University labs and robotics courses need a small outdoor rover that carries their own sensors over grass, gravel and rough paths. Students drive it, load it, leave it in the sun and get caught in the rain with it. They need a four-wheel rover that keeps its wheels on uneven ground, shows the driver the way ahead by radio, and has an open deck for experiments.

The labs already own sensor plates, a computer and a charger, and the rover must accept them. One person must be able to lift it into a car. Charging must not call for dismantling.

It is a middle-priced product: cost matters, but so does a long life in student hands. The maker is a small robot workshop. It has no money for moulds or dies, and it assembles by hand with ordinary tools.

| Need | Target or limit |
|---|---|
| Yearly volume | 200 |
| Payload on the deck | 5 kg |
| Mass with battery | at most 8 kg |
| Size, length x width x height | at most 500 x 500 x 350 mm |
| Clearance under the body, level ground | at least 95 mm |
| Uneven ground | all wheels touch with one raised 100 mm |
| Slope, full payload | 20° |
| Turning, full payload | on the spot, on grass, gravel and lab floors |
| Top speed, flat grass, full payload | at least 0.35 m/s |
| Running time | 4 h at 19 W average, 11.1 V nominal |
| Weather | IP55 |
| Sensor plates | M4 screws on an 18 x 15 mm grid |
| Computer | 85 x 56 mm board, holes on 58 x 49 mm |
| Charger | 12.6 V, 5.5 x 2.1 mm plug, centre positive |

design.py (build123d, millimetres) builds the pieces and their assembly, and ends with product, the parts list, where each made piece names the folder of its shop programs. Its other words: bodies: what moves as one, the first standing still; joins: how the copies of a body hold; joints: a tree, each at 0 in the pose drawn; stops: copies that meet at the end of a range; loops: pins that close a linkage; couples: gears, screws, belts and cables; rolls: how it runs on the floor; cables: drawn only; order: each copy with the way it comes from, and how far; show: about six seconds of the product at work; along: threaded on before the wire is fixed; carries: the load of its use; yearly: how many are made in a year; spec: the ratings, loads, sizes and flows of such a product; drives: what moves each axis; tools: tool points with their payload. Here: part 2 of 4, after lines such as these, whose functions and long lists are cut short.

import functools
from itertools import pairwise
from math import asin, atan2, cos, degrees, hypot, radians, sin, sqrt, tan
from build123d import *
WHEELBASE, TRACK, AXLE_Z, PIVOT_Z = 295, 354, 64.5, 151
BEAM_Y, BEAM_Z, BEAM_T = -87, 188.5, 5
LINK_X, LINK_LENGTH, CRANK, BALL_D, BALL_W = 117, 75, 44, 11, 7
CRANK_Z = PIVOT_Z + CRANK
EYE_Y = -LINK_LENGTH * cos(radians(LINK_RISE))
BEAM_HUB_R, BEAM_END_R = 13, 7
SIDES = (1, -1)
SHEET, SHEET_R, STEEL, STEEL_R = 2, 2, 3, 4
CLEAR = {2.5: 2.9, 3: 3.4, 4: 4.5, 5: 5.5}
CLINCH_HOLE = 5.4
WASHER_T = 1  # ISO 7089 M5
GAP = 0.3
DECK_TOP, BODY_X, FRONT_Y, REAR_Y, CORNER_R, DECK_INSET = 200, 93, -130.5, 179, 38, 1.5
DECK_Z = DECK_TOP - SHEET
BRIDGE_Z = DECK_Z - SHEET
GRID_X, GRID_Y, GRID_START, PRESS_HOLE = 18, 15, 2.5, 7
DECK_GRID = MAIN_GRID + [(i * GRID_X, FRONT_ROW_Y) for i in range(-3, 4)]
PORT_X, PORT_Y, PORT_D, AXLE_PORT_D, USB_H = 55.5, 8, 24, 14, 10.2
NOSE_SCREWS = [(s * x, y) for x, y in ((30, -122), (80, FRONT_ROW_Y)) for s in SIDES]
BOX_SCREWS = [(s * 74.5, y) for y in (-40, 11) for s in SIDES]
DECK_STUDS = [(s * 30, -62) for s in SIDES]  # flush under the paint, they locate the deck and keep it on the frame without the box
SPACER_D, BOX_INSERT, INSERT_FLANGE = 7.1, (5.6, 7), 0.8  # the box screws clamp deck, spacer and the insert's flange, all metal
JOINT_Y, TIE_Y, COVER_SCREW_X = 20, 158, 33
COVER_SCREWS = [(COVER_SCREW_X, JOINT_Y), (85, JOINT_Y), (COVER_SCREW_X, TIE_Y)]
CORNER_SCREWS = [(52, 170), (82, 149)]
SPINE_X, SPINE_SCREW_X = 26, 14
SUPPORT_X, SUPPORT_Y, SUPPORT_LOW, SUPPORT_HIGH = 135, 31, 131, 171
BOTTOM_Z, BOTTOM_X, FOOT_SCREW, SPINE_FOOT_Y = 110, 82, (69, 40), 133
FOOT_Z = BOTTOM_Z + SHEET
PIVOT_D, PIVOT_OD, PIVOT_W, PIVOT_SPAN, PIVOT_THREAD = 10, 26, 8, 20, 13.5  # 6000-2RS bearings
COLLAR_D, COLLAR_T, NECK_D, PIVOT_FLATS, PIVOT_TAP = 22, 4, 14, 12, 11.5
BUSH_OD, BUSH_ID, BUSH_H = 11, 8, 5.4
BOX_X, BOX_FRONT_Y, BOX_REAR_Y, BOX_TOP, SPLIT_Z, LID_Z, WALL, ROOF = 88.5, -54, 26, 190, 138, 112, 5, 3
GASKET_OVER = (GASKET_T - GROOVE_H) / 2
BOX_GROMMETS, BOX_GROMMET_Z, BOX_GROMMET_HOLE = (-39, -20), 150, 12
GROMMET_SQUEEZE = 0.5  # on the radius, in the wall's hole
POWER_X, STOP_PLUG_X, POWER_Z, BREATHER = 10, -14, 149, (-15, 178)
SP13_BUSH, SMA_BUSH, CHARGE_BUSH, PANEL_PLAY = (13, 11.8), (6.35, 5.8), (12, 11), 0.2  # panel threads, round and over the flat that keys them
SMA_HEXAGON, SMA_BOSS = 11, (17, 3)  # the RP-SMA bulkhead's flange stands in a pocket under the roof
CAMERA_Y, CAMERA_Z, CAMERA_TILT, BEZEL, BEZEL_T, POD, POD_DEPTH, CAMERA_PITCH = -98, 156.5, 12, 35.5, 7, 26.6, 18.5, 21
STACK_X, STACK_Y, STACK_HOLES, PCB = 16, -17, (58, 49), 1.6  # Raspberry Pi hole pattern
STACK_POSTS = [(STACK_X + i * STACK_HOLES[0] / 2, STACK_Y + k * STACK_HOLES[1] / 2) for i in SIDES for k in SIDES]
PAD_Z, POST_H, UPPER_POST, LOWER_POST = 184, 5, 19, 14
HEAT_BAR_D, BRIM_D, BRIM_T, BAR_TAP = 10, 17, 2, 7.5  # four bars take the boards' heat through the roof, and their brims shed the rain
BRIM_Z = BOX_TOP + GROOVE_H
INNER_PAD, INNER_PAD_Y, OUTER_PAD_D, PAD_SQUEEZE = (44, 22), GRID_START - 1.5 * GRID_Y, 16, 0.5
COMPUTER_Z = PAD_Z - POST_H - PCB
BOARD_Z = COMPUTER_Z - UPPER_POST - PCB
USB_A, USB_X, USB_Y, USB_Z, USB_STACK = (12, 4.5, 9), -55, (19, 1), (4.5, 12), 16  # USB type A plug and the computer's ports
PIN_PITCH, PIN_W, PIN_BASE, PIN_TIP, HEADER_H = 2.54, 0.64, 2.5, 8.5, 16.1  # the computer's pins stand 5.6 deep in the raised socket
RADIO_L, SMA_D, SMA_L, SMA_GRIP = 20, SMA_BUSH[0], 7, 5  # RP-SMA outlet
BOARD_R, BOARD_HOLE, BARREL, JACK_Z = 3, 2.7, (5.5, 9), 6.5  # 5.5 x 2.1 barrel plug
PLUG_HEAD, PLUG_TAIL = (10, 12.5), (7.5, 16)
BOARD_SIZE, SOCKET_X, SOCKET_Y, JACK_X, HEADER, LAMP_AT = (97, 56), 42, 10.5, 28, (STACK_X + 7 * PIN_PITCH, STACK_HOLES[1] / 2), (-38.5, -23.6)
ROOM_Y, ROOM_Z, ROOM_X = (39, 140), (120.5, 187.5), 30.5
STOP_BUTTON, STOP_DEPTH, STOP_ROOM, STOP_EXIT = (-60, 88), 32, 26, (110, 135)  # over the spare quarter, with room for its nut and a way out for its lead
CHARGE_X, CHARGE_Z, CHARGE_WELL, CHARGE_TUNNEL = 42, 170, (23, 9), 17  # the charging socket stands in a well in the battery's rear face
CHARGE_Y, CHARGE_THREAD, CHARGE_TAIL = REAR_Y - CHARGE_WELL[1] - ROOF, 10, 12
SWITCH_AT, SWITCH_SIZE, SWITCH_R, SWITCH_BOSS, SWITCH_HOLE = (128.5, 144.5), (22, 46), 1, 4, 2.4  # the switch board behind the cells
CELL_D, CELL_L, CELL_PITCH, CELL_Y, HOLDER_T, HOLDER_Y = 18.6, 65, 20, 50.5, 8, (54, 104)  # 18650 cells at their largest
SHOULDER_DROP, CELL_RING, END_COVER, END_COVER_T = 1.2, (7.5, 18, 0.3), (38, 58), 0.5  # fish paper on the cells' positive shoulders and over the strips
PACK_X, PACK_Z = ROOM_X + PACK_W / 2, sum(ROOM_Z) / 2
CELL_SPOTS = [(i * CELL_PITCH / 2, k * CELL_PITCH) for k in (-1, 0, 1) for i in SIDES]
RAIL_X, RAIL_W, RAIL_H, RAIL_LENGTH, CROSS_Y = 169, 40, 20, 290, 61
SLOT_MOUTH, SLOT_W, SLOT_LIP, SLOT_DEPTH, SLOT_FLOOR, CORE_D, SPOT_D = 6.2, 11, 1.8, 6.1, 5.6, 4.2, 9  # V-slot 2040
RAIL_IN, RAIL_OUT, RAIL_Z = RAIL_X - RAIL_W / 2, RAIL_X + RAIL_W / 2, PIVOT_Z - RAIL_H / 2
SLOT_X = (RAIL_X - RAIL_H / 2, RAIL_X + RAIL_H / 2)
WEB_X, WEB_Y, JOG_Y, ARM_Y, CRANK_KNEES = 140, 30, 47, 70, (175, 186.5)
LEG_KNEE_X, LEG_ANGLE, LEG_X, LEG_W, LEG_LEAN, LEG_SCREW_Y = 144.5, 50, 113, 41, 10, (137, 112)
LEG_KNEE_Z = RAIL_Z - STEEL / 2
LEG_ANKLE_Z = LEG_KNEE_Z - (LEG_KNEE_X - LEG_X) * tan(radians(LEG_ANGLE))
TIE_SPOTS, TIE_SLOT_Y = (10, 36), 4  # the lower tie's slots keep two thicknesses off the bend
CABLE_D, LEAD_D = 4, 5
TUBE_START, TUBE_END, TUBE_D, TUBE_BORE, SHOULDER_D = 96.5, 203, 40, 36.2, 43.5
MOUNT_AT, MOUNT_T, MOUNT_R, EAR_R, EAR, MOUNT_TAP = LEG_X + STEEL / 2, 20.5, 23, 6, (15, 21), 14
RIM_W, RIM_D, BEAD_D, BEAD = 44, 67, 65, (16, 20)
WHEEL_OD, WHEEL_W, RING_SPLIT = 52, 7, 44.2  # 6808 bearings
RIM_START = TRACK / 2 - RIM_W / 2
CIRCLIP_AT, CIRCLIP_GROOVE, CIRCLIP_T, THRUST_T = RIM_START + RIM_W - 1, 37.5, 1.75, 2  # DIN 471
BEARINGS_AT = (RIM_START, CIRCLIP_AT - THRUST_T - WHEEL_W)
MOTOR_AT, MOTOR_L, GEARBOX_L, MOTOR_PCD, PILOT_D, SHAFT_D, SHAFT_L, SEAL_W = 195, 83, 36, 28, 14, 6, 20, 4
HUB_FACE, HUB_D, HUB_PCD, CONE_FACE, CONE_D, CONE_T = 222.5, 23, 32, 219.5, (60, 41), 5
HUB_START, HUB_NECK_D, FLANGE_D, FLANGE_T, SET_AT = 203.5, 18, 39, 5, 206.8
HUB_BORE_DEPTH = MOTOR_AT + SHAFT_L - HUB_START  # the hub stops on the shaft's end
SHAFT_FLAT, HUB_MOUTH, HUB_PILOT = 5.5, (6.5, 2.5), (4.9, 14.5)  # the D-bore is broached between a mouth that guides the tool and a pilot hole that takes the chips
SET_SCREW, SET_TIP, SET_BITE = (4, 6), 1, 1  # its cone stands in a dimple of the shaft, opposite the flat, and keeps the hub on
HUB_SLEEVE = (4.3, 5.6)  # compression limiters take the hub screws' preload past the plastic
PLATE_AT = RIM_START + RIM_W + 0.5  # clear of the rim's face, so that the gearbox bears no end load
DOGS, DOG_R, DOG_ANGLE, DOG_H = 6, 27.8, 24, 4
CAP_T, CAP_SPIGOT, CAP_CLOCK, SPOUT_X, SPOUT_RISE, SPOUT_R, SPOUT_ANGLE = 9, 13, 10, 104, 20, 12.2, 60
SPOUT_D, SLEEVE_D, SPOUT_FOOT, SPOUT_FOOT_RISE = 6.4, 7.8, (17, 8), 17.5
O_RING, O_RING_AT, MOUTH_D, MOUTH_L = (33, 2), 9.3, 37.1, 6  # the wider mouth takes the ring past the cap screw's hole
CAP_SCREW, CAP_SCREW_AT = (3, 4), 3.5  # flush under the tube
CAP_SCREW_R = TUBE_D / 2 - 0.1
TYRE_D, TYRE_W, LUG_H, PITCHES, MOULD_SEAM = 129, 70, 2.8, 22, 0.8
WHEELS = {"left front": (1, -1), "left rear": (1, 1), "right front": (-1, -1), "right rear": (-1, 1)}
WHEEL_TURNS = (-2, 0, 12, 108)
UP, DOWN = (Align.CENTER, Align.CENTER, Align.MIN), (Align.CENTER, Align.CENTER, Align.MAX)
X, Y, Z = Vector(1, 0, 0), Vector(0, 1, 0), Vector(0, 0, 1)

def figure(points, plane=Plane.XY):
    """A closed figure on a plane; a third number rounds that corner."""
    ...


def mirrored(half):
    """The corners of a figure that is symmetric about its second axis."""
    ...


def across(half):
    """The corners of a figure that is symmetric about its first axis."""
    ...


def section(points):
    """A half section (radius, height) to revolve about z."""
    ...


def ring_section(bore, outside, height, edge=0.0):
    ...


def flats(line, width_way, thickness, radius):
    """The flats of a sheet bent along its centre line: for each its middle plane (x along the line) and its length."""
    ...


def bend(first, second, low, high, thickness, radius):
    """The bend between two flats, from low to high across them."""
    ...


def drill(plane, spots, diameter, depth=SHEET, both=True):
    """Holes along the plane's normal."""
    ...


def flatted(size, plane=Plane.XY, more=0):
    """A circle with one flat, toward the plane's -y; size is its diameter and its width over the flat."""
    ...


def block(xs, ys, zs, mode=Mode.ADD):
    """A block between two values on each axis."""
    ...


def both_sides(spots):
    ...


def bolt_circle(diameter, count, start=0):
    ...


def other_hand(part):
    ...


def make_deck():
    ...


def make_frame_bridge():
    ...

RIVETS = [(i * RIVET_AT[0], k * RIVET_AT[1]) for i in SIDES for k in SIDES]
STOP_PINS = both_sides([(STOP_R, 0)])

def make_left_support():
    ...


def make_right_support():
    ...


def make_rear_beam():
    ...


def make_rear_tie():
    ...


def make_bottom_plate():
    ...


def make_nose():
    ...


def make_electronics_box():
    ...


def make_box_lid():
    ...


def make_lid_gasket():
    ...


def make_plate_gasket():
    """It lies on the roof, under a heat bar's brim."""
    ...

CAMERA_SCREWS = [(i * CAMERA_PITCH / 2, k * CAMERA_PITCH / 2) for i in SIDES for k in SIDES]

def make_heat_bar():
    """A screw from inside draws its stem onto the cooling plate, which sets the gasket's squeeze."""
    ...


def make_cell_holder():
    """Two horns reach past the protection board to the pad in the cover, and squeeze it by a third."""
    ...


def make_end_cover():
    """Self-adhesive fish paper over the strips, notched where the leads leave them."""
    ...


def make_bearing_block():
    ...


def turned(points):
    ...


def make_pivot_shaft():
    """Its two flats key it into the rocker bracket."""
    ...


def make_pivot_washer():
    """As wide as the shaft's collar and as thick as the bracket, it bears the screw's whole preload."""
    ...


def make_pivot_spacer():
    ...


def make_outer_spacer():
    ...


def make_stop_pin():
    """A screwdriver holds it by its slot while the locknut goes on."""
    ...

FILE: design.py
BEAM_EYES = both_sides([(LINK_X, EYE_Y - BEAM_Y)])


def make_differential_beam():
    with BuildPart() as beam:
        with BuildSketch():
            Circle(BEAM_HUB_R)
            for eye in BEAM_EYES:
                with Locations(eye):
                    Circle(BEAM_END_R)
                way, lean = atan2(eye[1], eye[0]), asin((BEAM_HUB_R - BEAM_END_R) / hypot(*eye))
                normals = [Vector(cos(way + s * (radians(90) - lean)), sin(way + s * (radians(90) - lean))) for s in SIDES]
                corners = [normals[0] * BEAM_HUB_R, normals[1] * BEAM_HUB_R, Vector(eye) + normals[1] * BEAM_END_R, Vector(eye) + normals[0] * BEAM_END_R]
                add(figure([(p.X, p.Y) for p in corners]))
        extrude(amount=BEAM_T)
        drill(Plane.XY, [(0, 0)], BUSH_OD, BEAM_T)
        drill(Plane.XY, BEAM_EYES, 5.2, BEAM_T)
    return beam.part


def make_link():
    eye_r, eye_t, rib = 10, 4.5, 9
    with BuildPart() as link:
        with BuildSketch(Plane.YZ):
            Circle(eye_r)
            add(figure(across([(-6, 8), (-13, rib / 2), (13 - LINK_LENGTH, rib / 2), (8 - LINK_LENGTH, eye_t / 2)])))
        extrude(amount=eye_t / 2, both=True)
        with BuildSketch():
            with Locations((0, -LINK_LENGTH)):
                Circle(eye_r)
            add(figure(mirrored([(8, 6 - LINK_LENGTH), (rib / 2, 13 - LINK_LENGTH), (rib / 2, -13), (eye_t / 2, -8)])))
        extrude(amount=eye_t / 2, both=True)
        with Locations((0, 0, 0), (0, -LINK_LENGTH, 0)):
            Sphere(BALL_D / 2 + 0.05, rotation=(45, 45, 0), mode=Mode.SUBTRACT)
    return link.part


def make_link_ball():
    lip = sqrt(BALL_D ** 2 - BALL_W ** 2) / 2
    with BuildPart() as ball:
        with BuildSketch(Plane.XZ):
            with BuildLine():
                Polyline((lip, BALL_W / 2), (2.52, BALL_W / 2), (2.52, -BALL_W / 2), (lip, -BALL_W / 2))
                ThreePointArc((lip, -BALL_W / 2), (BALL_D / 2, 0), (lip, BALL_W / 2))
            make_face()
        revolve()
    return ball.part


# Rockers

CRANK_RUN = flats([(x + STEEL / 2, 0, z - PIVOT_Z) for x, z in zip((WEB_X, WEB_X, LINK_X + BALL_W / 2, LINK_X + BALL_W / 2), (PIVOT_Z, *CRANK_KNEES, CRANK_Z))], Y, STEEL, STEEL_R)
CRANK_HOLES = [(CRANK_RUN[1][0], 12, 5), (CRANK_RUN[2][0], CRANK_RUN[2][1], 5.2)]


def make_rocker_bracket():
    """Built about the rocker axis: a web on the pivot, two jogged arms for the rail, and the crank."""
    web_x, arm_x = WEB_X + STEEL / 2, RAIL_IN - STEEL / 2
    half, shoulder, throat, window = RAIL_H / 2, 20, 9, 6.5
    run = flats([(x, y, 0) for y, x in mirrored([(-ARM_Y, arm_x), (-JOG_Y, arm_x), (-WEB_Y, web_x)])], Z, STEEL, STEEL_R)
    root, slope, eye = CRANK_RUN
    end = run[2][1] / 2
    with BuildPart() as bracket:
        extrude(figure(across([(-half - 4, 12, 10), (-half, end - 2), (-half, end), (half, end), (half, end - 2), (root[1] - 4, shoulder, 6), (root[1], shoulder)]), root[0]), STEEL / 2, both=True)
        for (plane, length), start_r, end_r in zip(run[:2] + run[3:], ((3,), (), (), ()), ((), (), (), (3,))):
            extrude(figure(across([(0, half, *start_r), (length, half, *end_r)]), plane), STEEL / 2, both=True)
        for first, second in pairwise(run):
            add(bend(first, second, -half, half, STEEL, STEEL_R))
        extrude(figure(across([(0, shoulder), (slope[1], throat)]), slope[0]), STEEL / 2, both=True)
        with BuildSketch(eye[0]):
            add(figure(across([(0, throat), (eye[1] + 6, 4.5, 4)])))
        extrude(amount=STEEL / 2, both=True)
        drill(root[0], [(root[1], 0)], 2 * window, STEEL / 2)
        drill(slope[0], [(0, 0)], 2 * window, STEEL / 2)
        for s in SIDES:
            add(bend(root, slope, *sorted((s * window, s * shoulder)), STEEL, STEEL_R))
        add(bend(slope, eye, -throat, throat, STEEL, STEEL_R))
        for plane, place, diameter in CRANK_HOLES:
            drill(plane, [(place, 0)], diameter)
        with BuildSketch(root[0]):
            Circle(NECK_D / 2 + 0.1)
            Rectangle(PIVOT_FLATS + 0.2, 2 * NECK_D, mode=Mode.INTERSECT)
        extrude(amount=STEEL, both=True, mode=Mode.SUBTRACT)
        drill(Plane.YZ.offset(web_x), STOP_PINS, 4.2)
        drill(Plane.YZ.offset(arm_x), both_sides([(CROSS_Y, 0)]), CLEAR[5])
    return bracket.part


def rail_outline():
    """The corners of the V-slot 2040 section, and those of its middle void."""
    mouth, width, floor, half = SLOT_MOUTH / 2, SLOT_W / 2, SLOT_FLOOR / 2, RAIL_H / 2
    slot = mirrored([(mouth + 1.5, 0), (mouth, 1.5), (mouth, SLOT_LIP), (width, SLOT_LIP), (width, SLOT_DEPTH - width + floor), (floor, SLOT_DEPTH)])
    side = [(half + u, half - depth) for u, depth in slot] + [(u - half, half - depth) for u, depth in slot]
    side += [(0.5 - 2 * half, half), (-2 * half, half - 0.5)] + [(depth - 2 * half, u) for u, depth in slot] + [(-2 * half, 0.5 - half), (0.5 - 2 * half, -half)]
    void = [(6.1, 2.8), (2.7, 6.2), (2.7, half - SLOT_LIP)]
    return side + [(-u, -v) for u, v in side], across(mirrored(void))


def make_rail():
    outline, void = rail_outline()
    with BuildPart() as rail:
        with BuildSketch(Plane.XZ):
            add(figure(outline))
            add(figure(void), mode=Mode.SUBTRACT)
            with Locations(*both_sides([(RAIL_H / 2, 0)])):
                Circle(CORE_D / 2, mode=Mode.SUBTRACT)
        extrude(amount=RAIL_LENGTH / 2, both=True)
        drill(Plane.YZ, both_sides([(CROSS_Y, 0)]), CLEAR[5], RAIL_W)
        drill(Plane.YZ.offset(RAIL_W / 2), both_sides([(CROSS_Y, 0)]), SPOT_D, SLOT_DEPTH)
    return rail.part


LEG_RUN = flats([(RAIL_OUT, 0, LEG_KNEE_Z), (LEG_KNEE_X, 0, LEG_KNEE_Z), (LEG_X, 0, LEG_ANKLE_Z), (LEG_X, 0, AXLE_Z)], Y, STEEL, STEEL_R)
LEG_TIES = [(u, LEG_W / 2 - RAIL_LENGTH / 2 - LEG_LEAN * u / LEG_RUN[1][1]) for u in TIE_SPOTS]


@functools.cache
def make_leg():
    """Left front and right rear."""
    top, slope, foot = LEG_RUN
    outer, axle = -RAIL_LENGTH / 2, -WHEELBASE / 2
    inner, ear_u, ear = outer + LEG_W, foot[1] - EAR[1], EAR[0] + EAR_R - 0.5
    with BuildPart() as leg:
        extrude(figure([(0, outer, 1), (top[1], outer), (top[1], inner), (0, inner, 1)], top[0]), STEEL / 2, both=True)
        extrude(figure([(0, outer), (slope[1], outer - LEG_LEAN), (slope[1], inner - LEG_LEAN), (0, inner)], slope[0]), STEEL / 2, both=True)
        with BuildSketch(foot[0]):
            add(figure([(0, outer - LEG_LEAN), (ear_u - 7, outer - LEG_LEAN - 2, 4), (ear_u - 5, axle - ear, 5), (ear_u + 8.5, axle - ear, 2),
                        (ear_u + 8.5, axle + ear, 2), (ear_u - 3, axle + ear, 5), (0, inner - LEG_LEAN)]))
            with Locations((foot[1], axle)):
                Circle(TUBE_D / 2 + GAP, mode=Mode.SUBTRACT)
        extrude(amount=STEEL / 2, both=True)
        add(bend(top, slope, outer, inner, STEEL, STEEL_R))
        add(bend(slope, foot, outer - LEG_LEAN, inner - LEG_LEAN, STEEL, STEEL_R))
        drill(top[0], [(RAIL_OUT - x, -y) for x in SLOT_X for y in LEG_SCREW_Y], CLEAR[5])
        drill(foot[0], [(ear_u, axle + s * EAR[0]) for s in SIDES], 5.3)
        with BuildSketch(slope[0]):
            with Locations(*[(u, y + s * TIE_SLOT_Y) for u, y in LEG_TIES for s in SIDES]):
                RectangleRounded(4.5, STEEL, 0.5)
        extrude(amount=STEEL, both=True, mode=Mode.SUBTRACT)
    return leg.part


def make_mirrored_leg():
    """Right front and left rear."""
    return other_hand(make_leg())


def make_cable_clip():
    """Four arms run along the slot. Their tips catch behind its lips and press 0.3 into its mouth, so that the clip doesn't slide."""
    side, wall, plate, half, arm, tip = SLOT_MOUTH / 2 - 0.1, 1.4, 0.8, 4, 11, 3
    barb, height, grip = SLOT_LIP + 0.1, SLOT_LIP + 1.4, SLOT_MOUTH / 2 + 0.3
    with BuildPart() as clip:
        block((-6, 6), (-half, half), (-plate, 0))
        block((-side, side), (-half, half), (0, SLOT_LIP))
        for s in SIDES:
            beam = [(s * x, z) for x, z in ((side, -plate), (side, height), (side - 0.85, height), (side - wall, barb), (side - wall, -plate))]
            extrude(figure(beam, Plane.XZ), half + arm, both=True)
            catch = [(s * x, z) for x, z in ((side, 0.6), (grip, 1.4), (grip, barb), (grip + 0.3, barb), (grip + 0.3, barb + 0.3), (side, height))]
            for e in SIDES:
                extrude(figure(catch, Plane.XZ.offset(e * (half + arm))), tip, dir=Y * e)
    return clip.part


# Wheel modules, built along z

TUBE_L, SEAT_R = TUBE_END - TUBE_START, TUBE_D / 2 - 0.008  # g6: the inner rings of the 6808 bearings stand still, and slide off with the wheel
TUBE_INBOARD = [(r, x - TUBE_START) for r, x in [
    (TUBE_D / 2 - 0.4, TUBE_START), (TUBE_D / 2 - 0.05, TUBE_START + 0.35), (TUBE_D / 2 - 0.05, MOUNT_AT - 0.5), (TUBE_D / 2 + 0.04, MOUNT_AT),
    (TUBE_D / 2 + 0.04, MOUNT_AT + MOUNT_T), (SHOULDER_D / 2 - 0.5, MOUNT_AT + MOUNT_T), (SHOULDER_D / 2, MOUNT_AT + MOUNT_T + 0.5)]]
TUBE_OUTBOARD = [(r, x - TUBE_START) for r, x in [
    (SHOULDER_D / 2, RIM_START), (SEAT_R, RIM_START), (SEAT_R, TUBE_END - 1), (SEAT_R - 0.6, TUBE_END)]]
TUBE_SEAL_BORE = [(PILOT_D / 2 + 0.5, TUBE_L), (PILOT_D / 2, TUBE_L - 0.5), (PILOT_D / 2, MOTOR_AT - TUBE_START)]
TUBE_MOTOR_BORE = [(TUBE_BORE / 2, MOTOR_AT - TUBE_START), (TUBE_BORE / 2, MOUTH_L + 1.2), (MOUTH_D / 2, MOUTH_L), (MOUTH_D / 2, 0.3), (MOUTH_D / 2 + 0.3, 0)]
TUBE_GROOVE = (CIRCLIP_AT - TUBE_START, CIRCLIP_AT - TUBE_START + CIRCLIP_T + 0.1)
MOTOR_SCREWS = bolt_circle(MOTOR_PCD, 4, 45)
BEARING_SPACER = ring_section(TUBE_D + 0.2, SHOULDER_D, BEARINGS_AT[1] - BEARINGS_AT[0] - WHEEL_W, 0.3)
THRUST_RING = ring_section(TUBE_D + 0.2, SHOULDER_D, THRUST_T, 0.3)
FLANGE_Z, HUB_L = CONE_FACE - CONE_T - FLANGE_T - HUB_START, HUB_FACE - HUB_START
HUB_INBOARD = [(HUB_NECK_D / 2 - 0.4, 0), (HUB_NECK_D / 2, 0.4), (HUB_NECK_D / 2, FLANGE_Z), (FLANGE_D / 2 - 0.3, FLANGE_Z), (FLANGE_D / 2, FLANGE_Z + 0.3)]
HUB_OUTBOARD = [(FLANGE_D / 2, FLANGE_Z + FLANGE_T), (HUB_D / 2, FLANGE_Z + FLANGE_T), (HUB_D / 2, HUB_L - 0.6), (HUB_D / 2 - 0.6, HUB_L)]
HUB_SCREWS = bolt_circle(HUB_PCD, 5)
MOUNT_HOLES = both_sides([EAR])


def make_motor_tube():
    with BuildPart() as tube:
        revolve(section(TUBE_INBOARD + TUBE_OUTBOARD + TUBE_SEAL_BORE + TUBE_MOTOR_BORE))
        revolve(section([(CIRCLIP_GROOVE / 2, TUBE_GROOVE[0]), (TUBE_D, TUBE_GROOVE[0]), (TUBE_D, TUBE_GROOVE[1]), (CIRCLIP_GROOVE / 2, TUBE_GROOVE[1])]), mode=Mode.SUBTRACT)
        drill(Plane.XY.offset(TUBE_L), MOTOR_SCREWS, CLEAR[3], TUBE_END - MOTOR_AT)
        drill(Plane.XZ, [(0, CAP_SCREW_AT)], CAP_SCREW[0], TUBE_D, both=False)
    return tube.part


def mount_outline():
    """The round boss, and the flanks that run up from it to the two ears."""
    lean = atan2(EAR[1], EAR[0]) - (radians(90) - asin((MOUNT_R - EAR_R) / hypot(*EAR)))
    root, tip = Vector(cos(lean), sin(lean)) * MOUNT_R, Vector(EAR) + Vector(cos(lean), sin(lean)) * EAR_R
    with BuildSketch() as outline:
        Circle(MOUNT_R)
        with Locations(*MOUNT_HOLES):
            Circle(EAR_R)
        add(figure(mirrored([(root.X, root.Y), (tip.X, tip.Y), (EAR[0], EAR[1] + EAR_R)])))
    return outline.face()


def make_wheel_mount():
    with BuildPart() as mount:
        extrude(mount_outline(), MOUNT_T, dir=Z)
        revolve(section([(0, 0), (TUBE_D / 2 + 0.4, 0), (TUBE_D / 2, 0.4), (TUBE_D / 2, MOUNT_T - 0.5), (TUBE_D / 2 + 0.5, MOUNT_T), (0, MOUNT_T)]), mode=Mode.SUBTRACT)
        drill(Plane.XY, MOUNT_HOLES, 5, MOUNT_TAP)
    return mount.part


def make_bearing_spacer():
    return turned(BEARING_SPACER)


def make_thrust_ring():
    """It keeps the circlip's lugs off the bearing's seal and outer ring."""
    return turned(THRUST_RING)


def dogs(more):
    with BuildSketch() as sketch:
        Circle(CONE_D[0] / 2 + more)
        Circle(DOG_R - more, mode=Mode.SUBTRACT)
        half = CONE_D[0] / 2 * sin(radians(DOG_ANGLE / 2)) + more
        add([figure([(20, -half), (40, -half), (40, half), (20, half)]).rotate(Axis.Z, 360 * k / DOGS) for k in range(DOGS)], mode=Mode.INTERSECT)
    return sketch.sketch


RIM_SEAT, RIM_WEB = WHEEL_OD / 2 + 0.1, WHEEL_OD / 2 - 1.5  # the outer rings are bonded in, since a press fit in ASA is lost in the sun
WEB_END = BEARINGS_AT[1] - RIM_START - 0.2  # short of the spacer, so that the balls carry no preload
RIM_INBOARD = [(RIM_SEAT + 0.5, 0), (RIM_SEAT, 0.5), (RIM_SEAT, WHEEL_W - 0.4), (RIM_WEB, WHEEL_W - 0.4 + RIM_SEAT - RIM_WEB)]  # the ring stops on a 45 degree shoulder
RIM_OUTBOARD = [(RIM_SEAT + 0.5, RIM_W), (RIM_SEAT, RIM_W - 0.5), (RIM_SEAT, WEB_END), (RIM_WEB, WEB_END)]


def make_rim():
    r, bead, middle = RIM_D / 2, BEAD_D / 2, RIM_W / 2
    with BuildPart() as rim:
        revolve(section([(r - 0.4, 0), (r, 0.4), (r, middle - BEAD[1]), (bead, middle - BEAD[1]), (bead, middle - BEAD[0] - 1), (r, middle - BEAD[0]),
                         (r, middle + BEAD[0]), (bead, middle + BEAD[0]), (bead, middle + BEAD[1] - 1), (r, middle + BEAD[1]), (r, RIM_W), *RIM_OUTBOARD, *RIM_INBOARD[::-1]]))
        extrude(Plane.XY.offset(RIM_W) * dogs(GAP), DOG_H + 0.5, dir=-Z, mode=Mode.SUBTRACT)
    return rim.part


def make_torque_plate():
    height, base, top = CONE_FACE - PLATE_AT, CONE_D[0] / 2, CONE_D[1] / 2
    with BuildPart() as plate:
        revolve(section([(WHEEL_OD / 2, 0), (base, 0), (base, 3), (top, height), (HUB_D / 2 + 0.15, height), (HUB_D / 2 + 0.15, height - CONE_T),
                         (FLANGE_D / 2 + 0.5, height - CONE_T), (FLANGE_D / 2 + 0.5, height - CONE_T - 3), (WHEEL_OD / 2, 3)]))
        extrude(dogs(0), DOG_H + PLATE_AT - RIM_START - RIM_W, dir=-Z)
        drill(Plane.XY.offset(height), HUB_SCREWS, HUB_SLEEVE[1], CONE_T)
    return plate.part


def hub_bore():
    """The section of the gearmotor's 6 mm D-shaft, its flat toward +x."""
    return flatted((SHAFT_D, SHAFT_FLAT), Plane.XY.rotated((0, 0, 90)))


def make_hub():
    mouth, pilot = HUB_MOUTH[0] / 2, HUB_PILOT[0] / 2
    with BuildPart() as hub:
        revolve(section([(mouth + 0.4, 0), *HUB_INBOARD, *HUB_OUTBOARD, (0, HUB_L), (0, HUB_PILOT[1]), (pilot, HUB_PILOT[1]), (pilot, HUB_MOUTH[1] + SHAFT_D / 2 - pilot),
                         (SHAFT_D / 2, HUB_MOUTH[1]), (mouth, HUB_MOUTH[1]), (mouth, 0.4)]))
        extrude(hub_bore(), HUB_BORE_DEPTH, dir=Z, mode=Mode.SUBTRACT)
        drill(Plane.XY.offset(FLANGE_Z), HUB_SCREWS, 4, FLANGE_T, both=False)
        drill(Plane.YZ.offset(-HUB_NECK_D / 2), [(0, SET_AT - HUB_START)], SET_SCREW[0], HUB_NECK_D / 2, both=False)
    return hub.part


def spout_point(angle, more=0):
    """Height over the axle and place along it of the cable in the cap, where it climbs at this angle, and so much further on."""
    a = radians(angle)
    return SPOUT_RISE + SPOUT_R * cos(a) + more * sin(a), SPOUT_X - SPOUT_R * sin(a) + more * cos(a)

def spout(start, diameter):
    spot = lambda angle, more=0: Vector(0, spout_point(angle, more)[0], spout_point(angle, more)[1] - TUBE_START)
    arc = Edge.make_three_point_arc(spot(start), spot((start + SPOUT_ANGLE) / 2), spot(SPOUT_ANGLE))
    path = Wire([arc, Edge.make_line(spot(SPOUT_ANGLE), spot(SPOUT_ANGLE, 5))])
    return Solid.sweep(Face(Wire.make_circle(diameter / 2, Plane(path @ 0, X, path % 0))), path)


def make_motor_cap():
    """Its O-ring, squeezed by a fifth, seals the tube. The cap screw stands in one of two pockets, left or right hand, and keeps it in and clocked."""
    r, collar, spigot, groove, inside = TUBE_D / 2, (MOUTH_D - GAP) / 2, (TUBE_BORE - GAP) / 2, O_RING[0] / 2, 14.3
    near, far = O_RING_AT - 1.3, O_RING_AT + 1.1
    with BuildPart() as cap:
        revolve(section([(0, -CAP_T), (r - 0.6, -CAP_T), (r, 0.6 - CAP_T), (r, 0), (collar, 0), (collar, MOUTH_L), (spigot, MOUTH_L + 0.5), (spigot, near), (groove, near), (groove, far),
                         (spigot, far + spigot - groove), (spigot, CAP_SPIGOT - 0.6), (spigot - 0.6, CAP_SPIGOT), (inside, CAP_SPIGOT), (inside, 1.6 - CAP_T), (0, 1.6 - CAP_T)]))
        block((-7.5, 7.5), (-inside - 1, 2 - inside), (1.6 - CAP_T, near - 1))  # it backs the pockets
        with BuildSketch(Plane((0, SPOUT_FOOT_RISE, -CAP_T / 2), X, Y)):
            Ellipse(SPOUT_FOOT[0] / 2, SPOUT_FOOT[1] / 2)
        rise, distance = spout_point(SPOUT_ANGLE)
        with BuildSketch(Plane(Location((0, rise, distance - TUBE_START), (-SPOUT_ANGLE, 0, 0)))):
            Circle(SLEEVE_D / 2)
        loft()
        add(spout(70, SPOUT_D))
        add(spout(140, CABLE_D + 0.3), mode=Mode.SUBTRACT)
        for s in SIDES:
            drill(Plane.XZ.rotated((0, 0, s * CAP_CLOCK)).offset(CAP_SCREW_R), [(0, CAP_SCREW_AT)], CAP_SCREW[0] + 0.2, CAP_SCREW[1])
    return cap.part


# Bought units

def make_tyre():
    r, side, bead, rim = TYRE_D / 2 - LUG_H, TYRE_W / 2, BEAD_D / 2, RIM_D / 2
    crown = (28 ** 2 + 3.6 ** 2) / (2 * 3.6)
    lugs = [(0, [(-5, -3.3), (2.5, -3.3), (6.5, 0), (2.5, 3.3), (-5, 3.3), (-3.8, 0)])]
    for s in SIDES:
        lugs += [(s * 11.8, [(t, s * a) for t, a in ((-6.5, -4), (4, -4.6), (5, 0), (2.5, 4.8), (-2.5, 3.4), (-7, 0))]),
                 (s * 21, [(t, s * a) for t, a in ((-8, -3.8), (-1, -0.5), (-3.8, 4.2), (-10.6, 1.4), (-10.4, -1.8))])]
    with BuildPart() as pitch:
        for row, outline in lugs:
            normal = Vector(sqrt(crown ** 2 - row ** 2), 0, row) / crown
            top = Plane(Vector(r - crown, 0, 0) + normal * (crown + LUG_H - 0.3), Y, normal)
            extrude(figure(outline, top), -LUG_H - 1.2)
        for s in SIDES:
            shoulder = [(r - 4.6, s * 26), (r - 0.6, s * 26.6), (r - 2.6, s * (side - 2), 2), (r - 8.4, s * (side - 1.2)), (r - 9, s * (side - 2.4)), (r - 6.4, s * 30)]
            extrude(figure(shoulder, Plane.XZ.rotated((0, 0, 4))), 3, both=True)
    with BuildPart() as tyre:
        with BuildSketch(Plane.XZ):
            with BuildLine():
                ThreePointArc((r - 3.6, -28), (r, 0), (r - 3.6, 28))
                Line((r - 3.4, -10), (r - 3.4, 10))
                for s in SIDES:
                    ThreePointArc((r - 3.6, s * 28), (r - 6.3, s * (side - 2)), (r - 11.2, s * side))
                    ThreePointArc((r - 11.2, s * side), (45.8, s * (side - 1.6)), (44, s * (side - 6)))
                    Polyline([(x, s * a) for x, a in ((44, side - 6), (43.5, 23.5), (41.5, 21.5), (rim, 21), (rim, BEAD[1]), (bead, BEAD[1] - 1), (bead, BEAD[0] + 1), (rim, BEAD[0]),
                                                     (36, 18.5), (43, 19), (46, 22), (46.5, side - 6), (49, side - 3), (52, side - 3), (r - 6.2, 27), (r - 3.4, 10))])
            make_face()
        revolve()
        revolve(section(across([(r - 1, MOULD_SEAM / 2), (r + MOULD_SEAM, MOULD_SEAM / 2)])))
        add([pitch.part.rotate(Axis.Z, 360 * k / PITCHES) for k in range(PITCHES)])
    return tyre.part


def make_foam_ring():
    return turned(across([(RIM_D / 2 + 0.2, BEAD[0] - 1), (46, 18), (55.5, 20), (57.5, 8)]))


def make_gearmotor_case():
    with BuildPart() as case:
        revolve(section([(SHAFT_D / 2 + 0.02, 2), (PILOT_D / 2 - 0.03, 2), (PILOT_D / 2 - 0.03, 0), (18, 0), (18, -GEARBOX_L), (15.5, -GEARBOX_L), (15.5, 1 - MOTOR_L), (14.5, -MOTOR_L),
                         (1.02, -MOTOR_L), (1.02, 6 - MOTOR_L), (10.5, 6 - MOTOR_L), (10.5, -GEARBOX_L - 4), (1.02, -GEARBOX_L - 4), (1.02, 2 - GEARBOX_L), (14, 2 - GEARBOX_L),
                         (14, -8), (SHAFT_D / 2 + 0.02, -8)]))
        drill(Plane.XY, MOTOR_SCREWS, 3, 6)
    return case.part


def make_gearmotor_output():
    """The set screw's dimple is spotted through the hub, once this is pushed home."""
    r, dimple = SHAFT_D / 2 - 0.01, SET_BITE + SET_TIP / 2
    with BuildPart() as output:
        revolve(section([(0, SHAFT_L), (r - 0.3, SHAFT_L), (r, SHAFT_L - 0.3), (r, -8.1), (13.5, -8.1), (13.5, 2.1 - GEARBOX_L), (3, 2.1 - GEARBOX_L), (3, 9 - GEARBOX_L), (0, 9 - GEARBOX_L)]))
        block((SHAFT_FLAT - SHAFT_D / 2, SHAFT_D), (-SHAFT_D, SHAFT_D), (HUB_START - MOTOR_AT, SHAFT_L), Mode.SUBTRACT)
        with Locations(Plane.YZ * Pos(0, SET_AT - MOTOR_AT, -SHAFT_D / 2)):
            Cone(dimple, 0, dimple, align=UP, mode=Mode.SUBTRACT)
    return output.part


def make_gearmotor_rotor():
    return turned([(0, 8.5 - GEARBOX_L), (2.6, 8.5 - GEARBOX_L), (2.6, 2.1 - GEARBOX_L), (1, 2.1 - GEARBOX_L), (1, -GEARBOX_L - 4.1), (10, -GEARBOX_L - 4.1), (10, 14 - MOTOR_L),
                   (4, 14 - MOTOR_L), (4, 6.1 - MOTOR_L), (1, 6.1 - MOTOR_L), (1, -MOTOR_L - 6), (0, -MOTOR_L - 6)])


def make_encoder():
    with BuildPart() as encoder:
        Cylinder(13, PCB, align=DOWN)
        drill(Plane.XY, [(0, 0)], 4)
        block((-6, 6), (5, 11), (-PCB, SPOUT_X - MOTOR_AT + MOTOR_L))
        for s in SIDES:
            block((s * 4.5, s * 7.5), (-3, 1), (-PCB, -PCB - 3))
    return encoder.part


def make_ring(bore, outside, height, edge=0.0):
    return turned(ring_section(bore, outside, height, edge))


def make_circlip():
    with BuildPart() as clip:
        with BuildSketch():
            with Locations((0, -0.8)):
                Circle(CIRCLIP_GROOVE / 2 + 3.4)
            with Locations(*both_sides([(4.5, CIRCLIP_GROOVE / 2 + 2.2)])):
                Circle(3)
            with Locations(*both_sides([(4.5, CIRCLIP_GROOVE / 2 + 2.4)])):
                Circle(1.25, mode=Mode.SUBTRACT)
            Circle(CIRCLIP_GROOVE / 2, mode=Mode.SUBTRACT)
            Rectangle(3.4, TUBE_D, align=(Align.CENTER, Align.MIN), mode=Mode.SUBTRACT)
        extrude(amount=CIRCLIP_T)
    return clip.part


def make_lip_seal():
    r = PILOT_D / 2 + 0.02
    return turned([(r - 1.2, 0), (r, 0), (r, SEAL_W), (4, SEAL_W), (SHAFT_D / 2 - 0.01, 1.6), (SHAFT_D / 2 - 0.01, 1), (4, 1), (4.8, SEAL_W - 1), (r - 1.2, SEAL_W - 1)])


def make_o_ring(bore, cord):
    with BuildPart() as ring:
        Torus((bore + cord) / 2, cord / 2)
    return ring.part


def make_cable_sleeve():
    """It would shrink to 3, so that it presses its adhesive onto the cable."""
    spout_r, outside, grip = SPOUT_D / 2, SLEEVE_D / 2, CABLE_D / 2 - 0.2
    return turned([(spout_r, 0), (outside, 0), (outside, 5.5), (3.1, 7.5), (3.1, 15), (grip, 15), (grip, 7), (spout_r, 5)])


def make_cable_tie():
    inner, low, high = TIE_SLOT_Y - STEEL / 2, -STEEL / 2, STEEL / 2 + CABLE_D + 0.2
    with BuildPart() as tie:
        with BuildSketch():
            add(figure(mirrored([(inner + 1, low - 1, 1), (inner + 1, high + 1, 3)])))
            add(figure(mirrored([(inner, low), (inner, high, 2)])), mode=Mode.SUBTRACT)
        extrude(amount=1.25, both=True)
        block((inner + 0.2, inner + 4), (high - 2.5, high + 1.5), (-2.2, 2.2))
    return tie.part


def make_grommet(bore, hole, wall, outside):
    r, lip = bore / 2, 1.5
    return turned([(r, -lip), (hole / 2 + 0.5, -lip), (hole / 2 + 1, 0), (hole / 2, 0), (hole / 2, wall), (outside / 2, wall), (outside / 2 - 1, wall + lip), (r + 1, wall + lip + 1), (r, wall + lip + 1)])


def make_antenna():
    """RP-SMA whip with its knuckle, standing on z = 0."""
    with BuildPart() as antenna:
        revolve(section([(3.175, 0), (4.65, 0), (4.65, 19), (4, 19.2), (4, 19.8), (4.65, 20), (4.65, 40), (3.9, 54), (3.7, 97), (3.2, 97.3), (3.7, 97.8), (3.7, 98.6), (3.2, 99), (3.7, 99.4),
                         (3.6, 110.5, 3.4), (0, 110.5), (0, 6), (3.175, 6)]))
        for s in SIDES:
            block((2, 5), (s * 1.2, s * 1.9), (20, 30), Mode.SUBTRACT)
            drill(Plane.XZ.offset(s * 4.65), [(0, 26)], 2.4, 0.6)
    return antenna.part


def hexagon(flats_across, height, plane=Plane.XY, mode=Mode.ADD):
    with BuildSketch(plane) as sketch:
        RegularPolygon(flats_across / 2, 6, major_radius=False)
    extrude(sketch.sketch, height, mode=mode)


def make_thin_nut(thread, flats_across, height):
    with BuildPart() as nut:
        hexagon(flats_across, height)
        drill(Plane.XY, [(0, 0)], thread, height)
    return nut.part


def make_antenna_socket():
    with BuildPart() as socket:
        extrude(flatted(SMA_BUSH), 11, dir=Z)
        hexagon(SMA_HEXAGON, -2)
        Cylinder(2, 8, align=DOWN)
    return socket.part


def make_usb_socket():
    with BuildPart() as socket:
        revolve(section([(0, -14), (4, -14), (4, -6.5), (8, -6.5), (8, 0), (10.5, 0), (10.5, 3), (7.5, 3), (7.5, USB_H), (0, USB_H)]))
        with BuildSketch(Plane.XY.offset(USB_H)):
            SlotOverall(8.4, 2.6)
        extrude(amount=-7, mode=Mode.SUBTRACT)
    return socket.part


def make_usb_cap():
    """Only its bead grips the socket, so that a pinch pulls it off."""
    with BuildPart() as cap:
        revolve(section([(7.8, 0), (10, 0), (10, 7), (9.4, 7.6), (6, 7.6), (5.5, 8.6), (0, 8.6), (0, 5.5), (7.6, 5.5), (7.6, 3), (7, 2.4), (7, 1.8), (7.6, 1)]))
        drill(Plane.XY, bolt_circle(21, 12), 2, 9)
    return cap.part


def make_power_socket():
    with BuildPart() as socket:
        revolve(section([(0, -11), (4.5, -11), (4.5, 0), (9.7, 0), (9.7, 2), (6.5, 2), (6.5, 11), (0, 11)]))
        extrude(flatted(SP13_BUSH), 9, dir=-Z)
    return socket.part


def make_charging_inlet():
    """For the charger's 5.5 x 2.1 plug, centre positive. It comes from behind the wall, and its nut goes on from outside."""
    with BuildPart() as socket:
        revolve(section([(0, -CHARGE_TAIL), (5.5, -CHARGE_TAIL), (5.5, -2), (7.5, -2), (7.5, 0), (0, 0)]))
        extrude(flatted(CHARGE_BUSH), CHARGE_THREAD, dir=Z)
        with BuildSketch(Plane.XY.offset(CHARGE_THREAD)):
            Circle(BARREL[0] / 2 + 0.1)
            Circle(1, mode=Mode.SUBTRACT)
        extrude(amount=-BARREL[1], mode=Mode.SUBTRACT)
    return socket.part


def make_inlet_cap():
    """Its hollow stem plugs the socket's mouth, and a fingernail lifts its lip."""
    stem = BARREL[0] / 2 + 0.1
    return turned([(1.5, -5), (stem - 0.4, -5), (stem + 0.2, -4.2), (stem, -3.4), (stem, 0), (6.5, 0), (6.5, 1.2), (9, 1.2), (9, 2.6, 0.6), (0, 2.6), (0, 0), (1.5, 0)])


def make_power_plug():
    return turned([(6.5, 0), (9.4, 0), (9.4, 12), (7.5, 13), (7.5, 30), (8.2, 30), (8.2, 38), (5, 44), (0, 44), (0, 7), (6.5, 7)])


def make_gland():
    with BuildPart() as gland:
        revolve(section([(LEAD_D / 2, -8), (6, -8), (6, 5.5), (8.3, 5.5), (8.3, 16), (6, 22), (LEAD_D / 2, 22)]))
        hexagon(15, 3.5)
        drill(Plane.XY, [(0, 0)], LEAD_D, 22)
    return gland.part


def make_button():
    return turned([(0, -26), (6, -26), (6, -20), (8, -20), (8, 0), (9.5, 0), (9.5, 0.6), (8, 1.6), (7, 1.6), (7, 1), (6, 1), (6, 1.6), (0, 1.6)])


def make_stop_button():
    """Its head latches down and opens the contact, and a twist frees it."""
    return turned([(0, -STOP_DEPTH), (7, -STOP_DEPTH), (7, -20), (8, -20), (8, 0), (9.5, 0), (9.5, 3), (7, 4), (7, 10), (14.5, 12), (14.5, 18), (11, 22), (0, 22)])


def make_cell():
    r, shoulder = CELL_D / 2, CELL_L - SHOULDER_DROP
    return turned([(0, 0), (r - 0.4, 0), (r, 0.5), (r, shoulder - 0.5), (r - 0.4, shoulder), (3.3, shoulder), (3.3, CELL_L), (0, CELL_L)])


def make_slab(length, width, height):
    with BuildPart() as slab:
        Box(length, width, height, align=UP)
    return slab.part


def make_protection_board():
    with BuildPart() as board:
        Box(HOLDER_Y[1] + HOLDER_T - HOLDER_Y[0], 40, PCB, align=UP)
        with Locations((0, 0, PCB)), GridLocations(16, 22, 3, 2):
            Box(10, 9, 6.4, align=UP)
    return board.part


def make_computer():
    """Raspberry Pi, parts upward, its hole pattern about the origin."""
    with BuildPart() as computer:
        with BuildSketch():
            with Locations((-10, 0)):
                RectangleRounded(85, 56, 3)
        extrude(amount=PCB)
        drill(Plane.XY, [(x - STACK_X, y - STACK_Y) for x, y in STACK_POSTS], 2.7)
        for y, width, length, height in (*[(y, 14, 17, USB_STACK) for y in USB_Y], (-18, 16, 21, 13.5)):
            block((USB_X, USB_X + length), (y - width / 2, y + width / 2), (PCB, PCB + height))
        for y in USB_Y:
            for z in USB_Z:
                block((USB_X, USB_X + USB_A[2]), (y - USB_A[0] / 2, y + USB_A[0] / 2), (PCB + z - USB_A[1] / 2, PCB + z + USB_A[1] / 2), Mode.SUBTRACT)
        with Locations((0, -HEADER[1], PCB)):
            Box(20 * PIN_PITCH, 2 * PIN_PITCH, PIN_BASE, align=UP)
            with GridLocations(PIN_PITCH, PIN_PITCH, 20, 2):
                Box(PIN_W, PIN_W, PIN_TIP, align=UP)
        block((-8, 9), (-3, 14), (PCB, PCB + 2.5))
        block((-6, 9), (-17, -7), (PCB, PCB + 1.2))
        block((-17, -14), (12, 27), (PCB, PCB + 4))
        for x in (21, 7, -6):
            block((x - 4, x + 4), (21, 28), (PCB, PCB + 3.2))
    return computer.part


def make_camera():
    with BuildPart() as camera:
        with BuildSketch():
            RectangleRounded(25.5, 25.5, 2)
        extrude(amount=PCB)
        revolve(section([(0, 0), (8, 0), (8, -6), (6, -6), (6, -10), (8.5, -10), (8.5, -15.5), (7, -15.5), (6.5, -14.8), (4.5, -14.8), (3, -15.6), (0, -16)]))
        block((-7.5, 7.5), (5, 10), (PCB, PCB + 2.5))
        drill(Plane.XY, CAMERA_SCREWS, 2.4)
    return camera.part


def make_window():
    with BuildPart() as window:
        with BuildSketch():
            RectangleRounded(BEZEL - 5, BEZEL - 5, 3)
        extrude(amount=1.5)
    return window.part


def make_stacking_header():
    with BuildPart() as header:
        Box(6 * PIN_PITCH, 5, HEADER_H, align=UP)
        with Locations((0, 0, HEADER_H)), GridLocations(PIN_PITCH, PIN_PITCH, 6, 2):
            Box(PIN_W, PIN_W, PIN_TIP - PIN_BASE + GAP, align=DOWN, mode=Mode.SUBTRACT)
    return header.part


def make_usb_plug(width, length):
    with BuildPart() as plug:
        Box(width, 8, length, align=UP)
        Box(USB_A[0] + 0.04, USB_A[1] + 0.04, USB_A[2], align=DOWN)  # gripped by the port's springs
    return plug.part


def make_radio():
    with BuildPart() as radio:
        add(make_usb_plug(16, RADIO_L))
        with Locations((0, 0, RADIO_L)):
            Cylinder(SMA_D / 2, SMA_L, align=UP)
    return radio.part


def make_antenna_plug():
    with BuildPart() as plug:
        hexagon(8, 8)
        block((-3.2, 3.2), (-3.2, 3.2), (8, 14.5))
        with Locations((0, 0, 11.5)):
            Cylinder(1.6, 10, rotation=(0, -90, 0), align=UP)
        drill(Plane.XY, [(0, 0)], SMA_D, SMA_GRIP)
    return plug.part


def make_motor_socket():
    with BuildPart() as socket:
        block((-6, 6), (-8.7, 8.7), (0, 6.1))
        block((6, 9), (-7.4, 7.4), (0.8, 5.3))
    return socket.part


def make_power_jack():
    with BuildPart() as jack:
        block((-4.5, 4.5), (0, 13), (0, JACK_Z + 4.5))
        drill(Plane.XZ, [(0, JACK_Z)], BARREL[0], BARREL[1])
    return jack.part


def make_barrel_plug():
    with BuildPart() as plug:
        Cylinder(BARREL[0] / 2 + 0.02, BARREL[1], align=DOWN)
        Cylinder(PLUG_HEAD[0] / 2, PLUG_HEAD[1], align=UP)
        with Locations((0, 0, PLUG_TAIL[0])):
            Cylinder(3, PLUG_TAIL[1], rotation=(0, 90, 0), align=UP)
    return plug.part


# Fasteners

KEY = {2.5: 1.5, 3: 2, 4: 2.5, 5: 3}


def shank(d, length):
    return [(d / 2, 0), (d / 2, 0.12 * d - length), (0.38 * d, -length), (0, -length)]


@functools.cache
def make_button_screw(d, length):
    r, k = 0.95 * d, 0.55 * d
    with BuildPart() as screw:
        with BuildSketch(Plane.XZ):
            with BuildLine():
                Polyline((r, 0.15 * k), (r, 0), *shank(d, length), (0, k), (0.39 * d, k))
                ThreePointArc((0.39 * d, k), (0.72 * d, 0.68 * k), (r, 0.15 * k))
            make_face()
        revolve()
        hexagon(KEY[d], -0.6 * k, Plane.XY.offset(k), Mode.SUBTRACT)
    return screw.part


@functools.cache
def make_cap_screw(d, length):
    r = {3: 2.75, 5: 4.25}[d]
    with BuildPart() as screw:
        revolve(section([(0, d), (r - 0.1 * d, d), (r, 0.9 * d), (r, 0), *shank(d, length)]))
        hexagon(0.8 * d, -0.55 * d, Plane.XY.offset(d), Mode.SUBTRACT)
    return screw.part


def make_set_screw(d, length):
    with BuildPart() as screw:
        revolve(section([(0, 0), *shank(d, length)]))
        hexagon(d / 2, -0.55 * d, mode=Mode.SUBTRACT)
    return screw.part


def make_cone_screw(d, length):
    with BuildPart() as screw:
        revolve(section([(0, 0), (d / 2, 0), (d / 2, (d - SET_TIP) / 2 - length), (SET_TIP / 2, -length), (0, -length)]))
        hexagon(d / 2, -0.55 * d, mode=Mode.SUBTRACT)
    return screw.part


def make_tapping_screw():
    with BuildPart() as screw:
        revolve(section([(0, 1.8), (1.4, 1.8), (2.1, 1), (2.1, 0), (1.1, 0), (1.1, -4.7), (0.2, -6.5), (0, -6.5)]))
        for turn in (0, 90):
            with Locations(Location((0, 0, 1.8), turn)):
                Box(2.2, 0.5, 1, align=DOWN, mode=Mode.SUBTRACT)
    return screw.part


@functools.cache
def make_locknut(d):
    flats_across, metal, height = {3: (5.5, 2.4, 4), 4: (7, 3.2, 5), 5: (8, 4.7, 6.2), 10: (16, 8.4, 11.4)}[d]
    r, edge = flats_across / 2, 0.06 * flats_across
    with BuildPart() as nut:
        hexagon(flats_across, height)
        revolve(section([(d / 2, 0), (r, 0), (1.16 * r, edge), (1.16 * r, metal - edge), (r, metal), (0.94 * r, metal), (0.8 * r, height), (d / 2, height)]), mode=Mode.INTERSECT)
    return nut.part


def make_flanged_nut(thread, shank_d, shank_h, head_d, head_h):
    """A nut that is pressed into sheet: its head on z = 0, its shank below."""
    return turned([(thread / 2, -shank_h), (shank_d / 2, -shank_h), (shank_d / 2, 0), (head_d / 2, 0), (head_d / 2, head_h), (thread / 2, head_h)])


def make_insert(d, length):
    return turned([(d / 2, 0), (d / 2 + 0.5, 0), (d / 2 + 0.5, -length), (d / 2, -length)])


def make_box_insert():
    r = BOX_INSERT[0] / 2
    return turned([(2, 0), (SPACER_D / 2, 0), (SPACER_D / 2, -INSERT_FLANGE), (r, -INSERT_FLANGE), (r, -BOX_INSERT[1]), (2, -BOX_INSERT[1])])


def make_rivet():
    with BuildPart() as rivet:
        with BuildSketch(Plane.XZ):
            with BuildLine():
                ThreePointArc((0, 1.8), (1.6, 1.3), (2.6, 0))
                Polyline((2.6, 0), (1.5, 0), (1.5, -4), (2.6, -4))
                ThreePointArc((2.6, -4), (1.6, -5.3), (0, -5.8))
                Line((0, -5.8), (0, 1.8))
            make_face()
        revolve()
    return rivet.part


def make_stud():
    return turned([(0, 0), (1.5, 0), (1.5, 9.6), (1.15, 10), (0, 10)])


def make_slot_nut():
    neck = SLOT_MOUTH / 2 - 0.1
    with BuildPart() as nut:
        extrude(figure(mirrored([(neck, -1), (neck, 0), (5.1, 0), (5.1, 1.5), (3.3, 3.3)]), Plane.XZ), 5, both=True)
        drill(Plane.XY, [(0, 0)], 5, 4)
    return nut.part


def make_standoff(length):
    with BuildPart() as post:
        hexagon(4.5, length)
        Cylinder(1.25, 5, align=DOWN)
        drill(Plane.XY.offset(length), [(0, 0)], 2.5, 6)
    return post.part


# Places

def at(x, y, z, way=Z, turn=0):
    """A place whose z axis points this way; lying places keep their y axis upright."""
    return Plane((x, y, z), X if abs(way.Z) > 0.9 else Z.cross(way), way).location * Rot(0, 0, turn)


def axle(wheel, distance, turning=False):
    s, e = WHEELS[wheel]
    return at(s * distance, e * WHEELBASE / 2, AXLE_Z, X * s, WHEEL_TURNS[list(WHEELS).index(wheel)] * turning)


def axles(distance, turning=False, spots=((0, 0),)):
    return [axle(wheel, distance, turning) * Pos(*spot) for wheel in WHEELS for spot in spots]


def cap_place(wheel, distance):
    s, e = WHEELS[wheel]
    return axle(wheel, distance) * Rot(0, 0, s * e * CAP_CLOCK)


def spout_place(wheel, angle, more=0):
    rise, distance = spout_point(angle, more)
    return cap_place(wheel, distance) * Pos(0, rise) * Rot(-angle, 0, 0)


def on_leg(wheel, u, y, lift=0):
    """A point over the sloping part of a leg."""
    (s, e), plane = WHEELS[wheel], LEG_RUN[1][0]
    point = plane.from_local_coords((u, y, -lift))
    return Vector(s * point.X, -e * point.Y, point.Z)


def tie_place(wheel, u, y):
    middle = on_leg(wheel, u, y)
    down, out = on_leg(wheel, u + 1, y) - middle, on_leg(wheel, u, y, 1) - middle
    return Plane(middle, out.cross(down), down).location


def pivots(distance, way=1, spots=((0, 0),)):
    return [at(s * distance, 0, PIVOT_Z, X * s * way) * Pos(*spot) for s in SIDES for spot in spots]


def on_switch(spot, height=0):
    return SWITCH * Pos(*spot, PCB + height)


def level(spots, z, way=Z):
    return [at(x, y, z, way) for x, y in spots]


LEG_SCREWS = [(s * x, e * y) for s, e in WHEELS.values() for x in SLOT_X for y in LEG_SCREW_Y]
CROSS_SCREWS = [(s, e * CROSS_Y) for s, e in WHEELS.values()]
NUT_SEATS = [*[at(s * (LINK_X + BALL_W / 2 + STEEL), 0, CRANK_Z, X * s) for s in SIDES], *[at(s * LINK_X, EYE_Y, BEAM_Z, -Z) for s in SIDES],
             *[at(s * (RAIL_IN - STEEL), y, PIVOT_Z, X * -s) for s, y in CROSS_SCREWS]]
SPINE_SCREWS, SPINE_FEET = (both_sides([(SPINE_SCREW_X, y)]) for y in (JOINT_Y, SPINE_FOOT_Y))
BOARD = at(0, STACK_Y, BOARD_Z + PCB, -Z)
MOTOR_SOCKETS = [BOARD * Location((s * SOCKET_X, -e * SOCKET_Y, PCB), 90 - 90 * s) for s, e in WHEELS.values()]
SWITCH = at(ROOM_X + SWITCH_BOSS, *SWITCH_AT, X)
CHARGE = at(CHARGE_X, CHARGE_Y, CHARGE_Z, Y, 90)
JACK_Y, USB_FACE = STACK_Y - BOARD_SIZE[1] / 2, STACK_X + USB_X
RADIO = at(USB_FACE, STACK_Y - USB_Y[1], COMPUTER_Z - USB_Z[0], -X)
ANTENNA_PLUG = RADIO * Pos(0, 0, RADIO_L + SMA_L - SMA_GRIP)
USB_PLUG = at(USB_FACE, STACK_Y - USB_Y[0], COMPUTER_Z - USB_Z[1], -X)
STRIP_T = 0.2

if __name__ == "__main__":
    tyre, foam, rim, torque_plate, hub = make_tyre(), make_foam_ring(), make_rim(), make_torque_plate(), make_hub()
    tube, mount, bearing_spacer, cap, sleeve, tie = make_motor_tube(), make_wheel_mount(), make_bearing_spacer(), make_motor_cap(), make_cable_sleeve(), make_cable_tie()
    case, output, rotor, encoder, magnet = make_gearmotor_case(), make_gearmotor_output(), make_gearmotor_rotor(), make_encoder(), make_ring(2, 7.6, 2.5)
    wheel_inner, wheel_outer = make_ring(TUBE_D, RING_SPLIT, WHEEL_W, 0.3), make_ring(RING_SPLIT + 0.1, WHEEL_OD, WHEEL_W, 0.3)
    pivot_inner, pivot_outer = make_ring(PIVOT_D, 15.1, PIVOT_W, 0.3), make_ring(15.2, PIVOT_OD, PIVOT_W, 0.3)
    circlip, lip_seal, o_ring, set_screw = make_circlip(), make_lip_seal(), make_o_ring(*O_RING), make_cone_screw(*SET_SCREW)
    rail, bracket, leg, mirrored_leg, clip, slot_nut = make_rail(), make_rocker_bracket(), make_leg(), make_mirrored_leg(), make_cable_clip(), make_slot_nut()
    housing, shaft, spacer, outer_spacer, link, ball = make_bearing_block(), make_pivot_shaft(), make_pivot_spacer(), make_outer_spacer(), make_link(), make_link_ball()
    press_nut, clinch_nut = make_flanged_nut(4, PRESS_HOLE + 0.08, SHEET, 9, 1.5), make_flanged_nut(4, CLINCH_HOLE, 0.9, 7.9, 2)
    insert_m4, insert_m3, short_insert, rivet, stud = make_insert(4, 6), make_insert(3, 6), make_insert(3, 4), make_rivet(), make_stud()
    washer, sealing_washer, box_spacer, tapping_screw = make_ring(4.3, 9, 0.8), make_ring(3.1, 9, 1), make_ring(4.2, SPACER_D + 0.08, DECK_Z - BOX_TOP), make_tapping_screw()
    wall_grommet, box_grommet, socket = make_grommet(CABLE_D + 0.1, 7, SHEET, 10), make_grommet(CABLE_D - 0.5, BOX_GROMMET_HOLE + 2 * GROMMET_SQUEEZE, WALL, 18), make_motor_socket()
    clinch_post, upper_post, lower_post = make_ring(2.5, 4.2, POST_H), make_standoff(UPPER_POST), make_standoff(LOWER_POST)
    cell, holder, link_strip, end_strip = make_cell(), make_cell_holder(), make_slab(CELL_PITCH + 8, CELL_PITCH + 8, STRIP_T), make_slab(CELL_PITCH + 8, 8, STRIP_T)
    stop_pin, pivot_washer, motor_washer, thrust_ring = make_stop_pin(), make_pivot_washer(), make_ring(3.1, 7.5, 1), make_thrust_ring()
    heat_bar, plate_gasket, outer_pad, box_insert = make_heat_bar(), make_plate_gasket(), make_ring(0, OUTER_PAD_D, BRIDGE_Z - BRIM_Z - BRIM_T + PAD_SQUEEZE), make_box_insert()
    nut_washer, cap_screw, hub_sleeve = make_ring(5.3, 10, WASHER_T), make_set_screw(*CAP_SCREW), make_ring(HUB_SLEEVE[0], HUB_SLEEVE[1] + 0.04, CONE_T, 0.15)
    cell_ring, end_cover = make_ring(*CELL_RING), make_end_cover()
    cells = [at(PACK_X + x, CELL_Y + CELL_L * (z == 0), PACK_Z + z, Y if z else -Y) for x, z in CELL_SPOTS]
    strips = [(CELL_Y + CELL_L, Y, -1), (CELL_Y, -Y, 1)]
    assembly = Compound(children=[
        Location((0, 0, 0)) * make_frame_bridge(),  # Frame bridge-1
        Location((0, 0, 0)) * make_left_support(),  # Left support-1
        Location((0, 0, 0)) * make_right_support(),  # Right support-1
        *[place * rivet for place in pivots(SUPPORT_X, 1, RIVETS)],  # Rivet

        *[place * clinch_nut for place in level(both_sides(COVER_SCREWS) + SPINE_SCREWS, BRIDGE_Z, -Z)],  # Clinch nut
        *[place * clinch_nut for place in level(both_sides([FOOT_SCREW]) + SPINE_FEET, FOOT_Z + SHEET)],  # Clinch nut
        Location((0, 0, DECK_Z)) * make_deck(),  # Deck-1
        *[place * press_nut for place in level(DECK_GRID, DECK_Z, -Z)],  # Deck nut
        *[place * stud for place in level(DECK_STUDS, DECK_TOP, -Z)],  # Deck stud
        Location((0, 0, 0)) * make_rear_beam(),  # Rear beam-1
        Location((0, TIE_Y, BRIDGE_Z)) * make_rear_tie(),  # Rear tie-1
        *[place * stud for place in level(both_sides([(GRID_X, TIE_Y)]), DECK_TOP, -Z)],  # Tie stud
        *[place * make_locknut(3) for place in level(both_sides([(GRID_X, TIE_Y)]) + DECK_STUDS, BRIDGE_Z, -Z)],  # Locknut M3
        Location((0, 0, BOTTOM_Z)) * make_bottom_plate(),  # Bottom plate-1
        *[place * make_button_screw(4, 6) for place in level(both_sides([FOOT_SCREW]) + SPINE_FEET, BOTTOM_Z, -Z)],  # Bottom screw
        *[place * make_button_screw(4, 8) for place in level(NOSE_SCREWS + both_sides(CORNER_SCREWS) + SPINE_SCREWS, DECK_TOP)],  # Deck screw
        *[place * washer for place in level(both_sides(COVER_SCREWS), DECK_TOP)],  # Cover washer
        *[place * make_button_screw(4, 8) for place in level(both_sides(COVER_SCREWS), DECK_TOP + 0.8)],  # Deck screw
        Location((0, 0, 0)) * make_nose(),  # Nose-1
        *[place * insert_m4 for place in level(NOSE_SCREWS + both_sides(CORNER_SCREWS), DECK_Z)],  # Insert M4
        Location((0, 0, 0)) * make_electronics_box(),  # Electronics box-1
        *[place * box_insert for place in level(BOX_SCREWS, BOX_TOP)],  # Box insert
        at(BREATHER[0], BOX_REAR_Y - WALL, BREATHER[1], -Y) * turned([(0, 0), (5, 0), (5, 0.3), (0, 0.3)]),  # Breather-1
        *[place * box_spacer for place in level(BOX_SCREWS, BOX_TOP)],  # Box spacer
        *[place * make_button_screw(4, 16) for place in level(BOX_SCREWS, DECK_TOP)],  # Box screw
        Location((0, 0, 0)) * make_box_lid(),  # Box lid-1
        Location((0, 0, SPLIT_Z - GASKET_OVER)) * make_lid_gasket(),  # Lid gasket-1
